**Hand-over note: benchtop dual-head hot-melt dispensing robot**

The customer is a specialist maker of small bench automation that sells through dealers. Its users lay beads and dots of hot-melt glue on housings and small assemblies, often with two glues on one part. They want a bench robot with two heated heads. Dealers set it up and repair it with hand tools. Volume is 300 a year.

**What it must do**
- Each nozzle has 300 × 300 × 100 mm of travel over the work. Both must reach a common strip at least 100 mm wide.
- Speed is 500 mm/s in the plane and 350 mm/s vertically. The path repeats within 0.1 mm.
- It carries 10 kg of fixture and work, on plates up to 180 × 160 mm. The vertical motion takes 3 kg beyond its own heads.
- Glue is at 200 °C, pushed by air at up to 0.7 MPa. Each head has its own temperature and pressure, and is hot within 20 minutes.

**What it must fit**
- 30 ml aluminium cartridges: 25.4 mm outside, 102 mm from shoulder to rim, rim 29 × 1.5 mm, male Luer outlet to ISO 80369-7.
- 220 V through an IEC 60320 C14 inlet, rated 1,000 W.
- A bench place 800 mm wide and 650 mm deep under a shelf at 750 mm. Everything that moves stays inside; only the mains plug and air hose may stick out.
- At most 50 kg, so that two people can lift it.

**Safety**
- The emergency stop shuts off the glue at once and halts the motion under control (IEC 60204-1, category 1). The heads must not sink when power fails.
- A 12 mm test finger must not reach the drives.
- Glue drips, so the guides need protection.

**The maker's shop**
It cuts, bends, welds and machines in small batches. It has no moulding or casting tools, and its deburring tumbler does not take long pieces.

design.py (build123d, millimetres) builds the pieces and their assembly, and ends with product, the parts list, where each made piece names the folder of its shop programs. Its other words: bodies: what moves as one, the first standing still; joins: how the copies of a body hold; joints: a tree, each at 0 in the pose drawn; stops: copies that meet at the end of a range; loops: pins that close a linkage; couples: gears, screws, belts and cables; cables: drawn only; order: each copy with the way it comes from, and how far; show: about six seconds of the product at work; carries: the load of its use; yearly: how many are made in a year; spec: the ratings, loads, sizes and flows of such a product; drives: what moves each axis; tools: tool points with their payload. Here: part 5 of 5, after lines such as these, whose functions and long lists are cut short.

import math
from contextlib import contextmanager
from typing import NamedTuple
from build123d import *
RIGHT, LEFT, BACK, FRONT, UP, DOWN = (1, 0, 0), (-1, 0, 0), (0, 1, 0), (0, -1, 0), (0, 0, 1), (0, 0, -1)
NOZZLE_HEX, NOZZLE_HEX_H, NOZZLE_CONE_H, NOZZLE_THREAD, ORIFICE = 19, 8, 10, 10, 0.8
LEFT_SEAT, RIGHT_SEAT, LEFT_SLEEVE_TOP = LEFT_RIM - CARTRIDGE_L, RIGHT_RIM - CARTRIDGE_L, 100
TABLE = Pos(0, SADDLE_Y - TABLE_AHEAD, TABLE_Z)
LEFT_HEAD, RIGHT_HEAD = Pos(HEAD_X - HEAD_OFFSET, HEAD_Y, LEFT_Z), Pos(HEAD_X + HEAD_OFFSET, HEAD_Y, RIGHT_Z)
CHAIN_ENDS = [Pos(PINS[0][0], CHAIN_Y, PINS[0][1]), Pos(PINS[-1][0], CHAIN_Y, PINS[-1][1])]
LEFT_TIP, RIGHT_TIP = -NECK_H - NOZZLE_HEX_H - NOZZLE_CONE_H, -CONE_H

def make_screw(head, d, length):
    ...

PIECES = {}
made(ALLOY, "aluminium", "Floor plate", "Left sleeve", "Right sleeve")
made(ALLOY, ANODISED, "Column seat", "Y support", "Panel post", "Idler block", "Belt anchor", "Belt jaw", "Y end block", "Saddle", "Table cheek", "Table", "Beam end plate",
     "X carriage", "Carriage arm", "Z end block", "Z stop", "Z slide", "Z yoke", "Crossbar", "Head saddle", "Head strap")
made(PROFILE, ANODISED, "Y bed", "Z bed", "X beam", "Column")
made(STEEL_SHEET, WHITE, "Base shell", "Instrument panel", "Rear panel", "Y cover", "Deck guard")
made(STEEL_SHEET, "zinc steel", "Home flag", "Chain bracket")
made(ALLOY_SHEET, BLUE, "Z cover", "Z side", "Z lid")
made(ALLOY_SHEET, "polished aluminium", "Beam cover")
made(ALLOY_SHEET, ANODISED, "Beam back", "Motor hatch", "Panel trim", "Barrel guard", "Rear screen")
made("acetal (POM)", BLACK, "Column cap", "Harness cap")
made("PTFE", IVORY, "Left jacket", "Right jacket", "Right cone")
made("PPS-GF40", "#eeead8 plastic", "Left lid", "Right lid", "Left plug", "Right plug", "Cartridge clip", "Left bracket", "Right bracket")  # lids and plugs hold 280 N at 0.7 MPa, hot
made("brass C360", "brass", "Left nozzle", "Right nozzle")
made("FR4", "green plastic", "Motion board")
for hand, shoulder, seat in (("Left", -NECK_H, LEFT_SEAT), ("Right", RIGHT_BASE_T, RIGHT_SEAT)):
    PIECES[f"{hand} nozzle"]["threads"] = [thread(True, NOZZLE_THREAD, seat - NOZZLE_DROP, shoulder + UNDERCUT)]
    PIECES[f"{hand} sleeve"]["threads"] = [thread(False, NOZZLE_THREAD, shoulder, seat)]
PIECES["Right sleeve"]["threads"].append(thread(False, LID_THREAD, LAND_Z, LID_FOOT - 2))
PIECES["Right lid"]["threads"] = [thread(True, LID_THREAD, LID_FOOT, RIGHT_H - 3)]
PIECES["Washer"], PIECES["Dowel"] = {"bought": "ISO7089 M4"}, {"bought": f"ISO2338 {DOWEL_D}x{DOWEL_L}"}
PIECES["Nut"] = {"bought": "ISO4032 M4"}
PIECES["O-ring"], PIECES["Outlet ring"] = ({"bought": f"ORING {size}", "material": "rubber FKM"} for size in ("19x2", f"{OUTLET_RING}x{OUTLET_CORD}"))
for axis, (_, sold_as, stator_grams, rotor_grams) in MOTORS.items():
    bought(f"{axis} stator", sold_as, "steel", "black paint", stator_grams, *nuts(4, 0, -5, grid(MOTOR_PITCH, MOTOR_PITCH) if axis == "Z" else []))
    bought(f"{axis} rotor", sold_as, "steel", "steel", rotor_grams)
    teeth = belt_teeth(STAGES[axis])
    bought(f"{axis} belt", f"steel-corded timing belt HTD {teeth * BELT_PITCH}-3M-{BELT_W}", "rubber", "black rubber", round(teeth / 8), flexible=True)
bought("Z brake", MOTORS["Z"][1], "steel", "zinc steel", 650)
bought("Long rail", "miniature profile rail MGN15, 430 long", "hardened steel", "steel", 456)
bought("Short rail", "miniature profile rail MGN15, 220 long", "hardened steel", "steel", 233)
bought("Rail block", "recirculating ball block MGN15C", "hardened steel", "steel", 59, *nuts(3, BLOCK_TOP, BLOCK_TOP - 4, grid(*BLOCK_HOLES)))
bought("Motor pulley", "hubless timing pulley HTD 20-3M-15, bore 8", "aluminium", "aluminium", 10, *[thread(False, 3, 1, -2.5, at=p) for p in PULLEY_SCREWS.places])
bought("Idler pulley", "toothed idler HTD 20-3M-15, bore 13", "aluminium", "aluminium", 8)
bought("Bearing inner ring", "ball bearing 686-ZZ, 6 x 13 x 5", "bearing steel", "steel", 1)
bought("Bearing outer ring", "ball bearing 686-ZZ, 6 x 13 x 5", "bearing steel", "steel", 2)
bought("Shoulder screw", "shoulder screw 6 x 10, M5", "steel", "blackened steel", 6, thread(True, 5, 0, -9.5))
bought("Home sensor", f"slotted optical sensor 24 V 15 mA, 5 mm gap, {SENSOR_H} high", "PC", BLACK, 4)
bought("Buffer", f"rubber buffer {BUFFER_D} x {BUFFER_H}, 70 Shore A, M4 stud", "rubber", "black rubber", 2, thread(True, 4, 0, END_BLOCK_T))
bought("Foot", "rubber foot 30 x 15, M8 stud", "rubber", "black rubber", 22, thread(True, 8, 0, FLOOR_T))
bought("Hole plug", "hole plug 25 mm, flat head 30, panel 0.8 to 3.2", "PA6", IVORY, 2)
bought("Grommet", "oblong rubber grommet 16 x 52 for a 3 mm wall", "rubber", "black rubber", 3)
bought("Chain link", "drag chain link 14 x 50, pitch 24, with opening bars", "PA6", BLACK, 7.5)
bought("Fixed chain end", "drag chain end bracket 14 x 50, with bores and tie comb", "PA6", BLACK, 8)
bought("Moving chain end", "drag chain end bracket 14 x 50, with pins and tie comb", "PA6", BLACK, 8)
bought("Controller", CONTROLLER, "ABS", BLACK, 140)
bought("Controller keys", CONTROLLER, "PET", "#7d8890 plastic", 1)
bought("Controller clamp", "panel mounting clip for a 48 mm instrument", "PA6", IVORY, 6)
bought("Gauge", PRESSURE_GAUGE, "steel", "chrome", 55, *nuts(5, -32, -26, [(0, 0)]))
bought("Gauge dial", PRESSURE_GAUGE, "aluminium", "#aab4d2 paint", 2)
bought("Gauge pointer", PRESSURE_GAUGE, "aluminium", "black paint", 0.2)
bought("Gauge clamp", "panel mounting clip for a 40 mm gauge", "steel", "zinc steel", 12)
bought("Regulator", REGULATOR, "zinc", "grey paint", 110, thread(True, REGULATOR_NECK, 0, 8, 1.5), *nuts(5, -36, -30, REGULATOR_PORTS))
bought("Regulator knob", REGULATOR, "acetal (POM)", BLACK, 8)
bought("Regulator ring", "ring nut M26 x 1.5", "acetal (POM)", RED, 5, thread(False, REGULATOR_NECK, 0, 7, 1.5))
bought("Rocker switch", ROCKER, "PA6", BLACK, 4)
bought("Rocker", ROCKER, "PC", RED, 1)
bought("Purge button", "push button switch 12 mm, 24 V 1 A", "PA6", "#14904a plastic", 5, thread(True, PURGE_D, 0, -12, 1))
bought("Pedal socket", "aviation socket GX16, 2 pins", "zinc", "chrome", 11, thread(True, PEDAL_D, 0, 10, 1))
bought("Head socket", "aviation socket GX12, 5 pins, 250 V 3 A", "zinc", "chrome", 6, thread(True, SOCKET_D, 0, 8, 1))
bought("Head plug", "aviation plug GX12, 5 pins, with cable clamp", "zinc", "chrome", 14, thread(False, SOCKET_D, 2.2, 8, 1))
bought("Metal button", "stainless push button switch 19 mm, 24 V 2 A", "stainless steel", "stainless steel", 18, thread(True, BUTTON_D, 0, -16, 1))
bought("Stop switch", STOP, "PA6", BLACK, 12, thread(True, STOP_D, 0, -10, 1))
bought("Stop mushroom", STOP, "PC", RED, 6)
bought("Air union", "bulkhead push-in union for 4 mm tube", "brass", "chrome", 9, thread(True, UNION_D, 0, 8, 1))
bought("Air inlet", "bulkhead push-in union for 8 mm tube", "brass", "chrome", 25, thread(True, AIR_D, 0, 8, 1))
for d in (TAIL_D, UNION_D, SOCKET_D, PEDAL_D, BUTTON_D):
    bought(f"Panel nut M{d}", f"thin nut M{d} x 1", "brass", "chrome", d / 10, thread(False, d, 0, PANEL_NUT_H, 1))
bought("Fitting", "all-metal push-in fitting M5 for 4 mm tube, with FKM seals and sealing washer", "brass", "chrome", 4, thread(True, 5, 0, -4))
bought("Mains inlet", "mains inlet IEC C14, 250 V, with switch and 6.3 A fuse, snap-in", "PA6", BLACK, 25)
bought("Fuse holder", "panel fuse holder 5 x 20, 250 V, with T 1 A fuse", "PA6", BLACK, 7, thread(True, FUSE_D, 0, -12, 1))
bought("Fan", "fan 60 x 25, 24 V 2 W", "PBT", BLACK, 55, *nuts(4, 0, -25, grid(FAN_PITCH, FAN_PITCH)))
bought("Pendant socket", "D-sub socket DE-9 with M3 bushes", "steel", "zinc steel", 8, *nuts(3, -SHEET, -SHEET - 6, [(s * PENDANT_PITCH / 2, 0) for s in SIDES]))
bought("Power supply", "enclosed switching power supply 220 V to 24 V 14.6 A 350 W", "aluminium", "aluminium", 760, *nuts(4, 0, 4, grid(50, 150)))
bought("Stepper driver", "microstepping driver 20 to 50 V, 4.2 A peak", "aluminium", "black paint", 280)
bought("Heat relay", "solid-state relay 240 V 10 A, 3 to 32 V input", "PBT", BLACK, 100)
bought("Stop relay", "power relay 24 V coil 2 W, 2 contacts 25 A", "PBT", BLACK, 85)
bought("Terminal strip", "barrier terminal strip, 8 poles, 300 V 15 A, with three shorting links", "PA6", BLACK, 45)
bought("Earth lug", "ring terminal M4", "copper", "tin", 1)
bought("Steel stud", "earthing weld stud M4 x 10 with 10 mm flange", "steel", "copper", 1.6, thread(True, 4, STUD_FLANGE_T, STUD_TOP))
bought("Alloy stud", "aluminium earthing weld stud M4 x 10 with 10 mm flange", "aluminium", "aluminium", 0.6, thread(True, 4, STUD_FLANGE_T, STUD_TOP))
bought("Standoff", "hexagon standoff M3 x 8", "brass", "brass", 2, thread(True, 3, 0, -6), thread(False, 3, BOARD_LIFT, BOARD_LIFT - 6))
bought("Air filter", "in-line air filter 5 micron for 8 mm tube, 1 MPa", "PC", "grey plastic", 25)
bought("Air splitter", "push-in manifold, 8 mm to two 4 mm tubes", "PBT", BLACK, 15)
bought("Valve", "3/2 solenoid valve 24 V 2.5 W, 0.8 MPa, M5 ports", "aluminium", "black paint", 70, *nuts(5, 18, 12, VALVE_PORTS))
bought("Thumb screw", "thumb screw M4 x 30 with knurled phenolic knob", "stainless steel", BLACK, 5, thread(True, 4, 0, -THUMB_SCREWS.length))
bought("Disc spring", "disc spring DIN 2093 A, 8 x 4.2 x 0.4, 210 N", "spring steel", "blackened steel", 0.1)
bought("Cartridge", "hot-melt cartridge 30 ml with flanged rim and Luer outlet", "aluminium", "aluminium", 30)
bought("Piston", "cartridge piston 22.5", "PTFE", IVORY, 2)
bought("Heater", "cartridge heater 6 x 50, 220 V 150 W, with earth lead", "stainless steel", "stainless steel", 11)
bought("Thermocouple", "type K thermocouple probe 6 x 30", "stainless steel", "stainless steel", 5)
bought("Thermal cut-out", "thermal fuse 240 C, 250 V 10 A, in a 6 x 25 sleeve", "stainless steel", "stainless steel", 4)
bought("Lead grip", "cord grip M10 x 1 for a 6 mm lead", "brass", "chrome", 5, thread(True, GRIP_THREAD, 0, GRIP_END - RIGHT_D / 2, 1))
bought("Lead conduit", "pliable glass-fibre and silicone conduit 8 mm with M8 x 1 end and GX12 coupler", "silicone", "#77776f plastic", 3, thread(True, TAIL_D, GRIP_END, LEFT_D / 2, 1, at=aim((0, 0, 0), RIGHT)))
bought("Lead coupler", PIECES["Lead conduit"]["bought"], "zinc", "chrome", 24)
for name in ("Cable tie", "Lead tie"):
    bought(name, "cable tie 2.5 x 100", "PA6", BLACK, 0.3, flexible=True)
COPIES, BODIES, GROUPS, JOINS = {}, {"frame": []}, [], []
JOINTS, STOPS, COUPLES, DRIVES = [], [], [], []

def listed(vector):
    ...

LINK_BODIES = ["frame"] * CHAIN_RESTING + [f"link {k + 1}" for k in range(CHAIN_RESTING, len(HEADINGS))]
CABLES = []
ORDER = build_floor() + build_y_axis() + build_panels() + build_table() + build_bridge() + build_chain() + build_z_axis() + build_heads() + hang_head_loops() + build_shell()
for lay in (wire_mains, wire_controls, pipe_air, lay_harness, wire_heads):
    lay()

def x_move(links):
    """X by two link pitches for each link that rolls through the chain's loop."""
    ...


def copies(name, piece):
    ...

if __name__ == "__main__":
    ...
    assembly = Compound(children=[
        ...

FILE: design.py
        *copies("Button screw M3x20", make_screw("Button", 3, 20)),  # Button screw M3x20
        *copies("Button screw M4x10", make_screw("Button", 4, 10)),  # Button screw M4x10
        *copies("Button screw M4x20", make_screw("Button", 4, 20)),  # Button screw M4x20
        *copies("Cap screw M3x8", make_screw("Cap", 3, 8)),  # Cap screw M3x8
        *copies("Cap screw M3x12", make_screw("Cap", 3, 12)),  # Cap screw M3x12
        *copies("Cap screw M4x8", make_screw("Cap", 4, 8)),  # Cap screw M4x8
        *copies("Cap screw M4x12", make_screw("Cap", 4, 12)),  # Cap screw M4x12
        *copies("Cap screw M4x16", make_screw("Cap", 4, 16)),  # Cap screw M4x16
        *copies("Cap screw M4x20", make_screw("Cap", 4, 20)),  # Cap screw M4x20
        *copies("Cap screw M4x25", make_screw("Cap", 4, 25)),  # Cap screw M4x25
        *copies("Cap screw M4x35", make_screw("Cap", 4, 35)),  # Cap screw M4x35
        *copies("Cap screw M5x16", make_screw("Cap", 5, 16)),  # Cap screw M5x16
        *copies("Cap screw M5x25", make_screw("Cap", 5, 25)),  # Cap screw M5x25
        *copies("Cap screw M6x16", make_screw("Cap", 6, 16)),  # Cap screw M6x16
        *copies("Cap screw M6x25", make_screw("Cap", 6, 25)),  # Cap screw M6x25
        *copies("Stainless cap screw M4x25", make_screw("Cap", 4, 25)),  # Stainless cap screw M4x25
        *copies("Stainless cap screw M4x30", make_screw("Cap", 4, 30)),  # Stainless cap screw M4x30
        *copies("Countersunk screw M3x6", make_screw("Countersunk", 3, 6)),  # Countersunk screw M3x6
        *copies("Countersunk screw M3x12", make_screw("Countersunk", 3, 12)),  # Countersunk screw M3x12
        *copies("Countersunk screw M4x12", make_screw("Countersunk", 4, 12)),  # Countersunk screw M4x12
        *copies("Set screw M3x3", make_screw("Set", 3, 3)),  # Set screw M3x3
    ])

product = {
    "name": "Benchtop dual-head hot-melt dispensing robot",
    "yearly": 300,
    "pieces": PIECES,
    "bodies": BODIES,
    "joins": JOINS,
    "joints": JOINTS,
    "stops": STOPS,
    "couples": COUPLES,
    "loops": [{"between": ["carriage", LINK_BODIES[-1]], "at": listed(CHAIN_ENDS[1].position), "axis": list(BACK)}],
    "drives": DRIVES,
    "tools": [{"on": "Left nozzle-1", "at": listed((LEFT_HEAD * Pos(0, 0, LEFT_TIP)).position), "payload_kg": 3}, {"on": "Table-1", "at": listed(TABLE.position), "payload_kg": 10}],
    "carries": [{"on": ["Table-1"], "newtons": 100}],
    # 220 V: inlet with switch and 6.3 A fuse -> terminal strip -> power supply and both heater channels; earth has its own lug on the floor plate, both panels, the shell and both Z side plates.
    #   Each channel: T 1 A fuse -> rocker -> controller and solid-state relay -> three-core heater cable -> 3 A socket on the Z side plate -> lead -> thermal cut-out and 150 W heater (0.7 A).
    #   Its thermocouple comes back by the same lead and a probe cable to the controller, whose 12 V output switches the relay.
    # 24 V 14.6 A from the power supply -> motion board (1.2 A), and -> stop relay -> three drivers (2.8 A a phase each).
    #   X, Y and Z motors: four-core cables from their drivers, which take step, direction and enable from the board. Open loop: there are no encoders.
    #   Home sensors (15 mA), start, pause and home buttons, purge buttons with their pedal sockets, and the pendant's RS-232: inputs of the board.
    #   Z brake (0.62 A), both valves (0.1 A each) and the stop relay's coil (0.08 A): board outputs, all fed through the stop's first contact,
    #   so the stop vents the cartridges and lets the brake close at once. Its second contact tells the board, which ramps X and Y down within 30 mm;
    #   a capacitor holds the relay 0.2 s for that, then the drivers lose power (stop category 1). Fan (0.08 A): always on, from the board.
    # 5 V 0.5 A and 3.3 V 0.1 A: made on the board for the drivers' inputs, the brake's gate, the pendant and the processor.
    # Air, 0.7 MPa: inlet -> filter -> splitter -> two regulators, each with a gauge -> 3/2 valve -> union on the Z side plate -> air plug.
    "cables": CABLES,
    "order": GROUPS + ORDER,
    "show": [{"move": move, "seconds": seconds} for move, seconds in (
        ({"z": 95, "y": -80}, 0.6), ({**x_move(1), "y": 20}, 0.4), ({"z": 0}, 0.5), (x_move(2), 0.4), ({"y": 120}, 0.6), (x_move(1), 0.4), ({"y": 20}, 0.6),
        ({**x_move(0), "z": 50}, 0.3), ({**x_move(-1), "z": 95, "y": 130}, 0.3), ({**x_move(-2), "y": 200}, 0.4), ({**x_move(-1), "y": 130}, 0.4), ({**x_move(0), "y": 0}, 0.4), ({"z": 0}, 0.5))],
    "spec": {"size": [560, 520, 680], "grams": 40600,
             "volts": 220, "watts": 1000, "hot": {"Heater-1": 200, "Heater-2": 200},
             "flows": [{"of": "hot-melt glue", "bar": 7, "in": listed((head * Pos(0, 0, seat + 10)).position), "out": listed((head * Pos(0, 0, tip + 1)).position), "bore": ORIFICE}
                       for head, seat, tip in ((LEFT_HEAD, LEFT_SEAT, LEFT_TIP), (RIGHT_HEAD, RIGHT_SEAT, RIGHT_TIP))]},
}
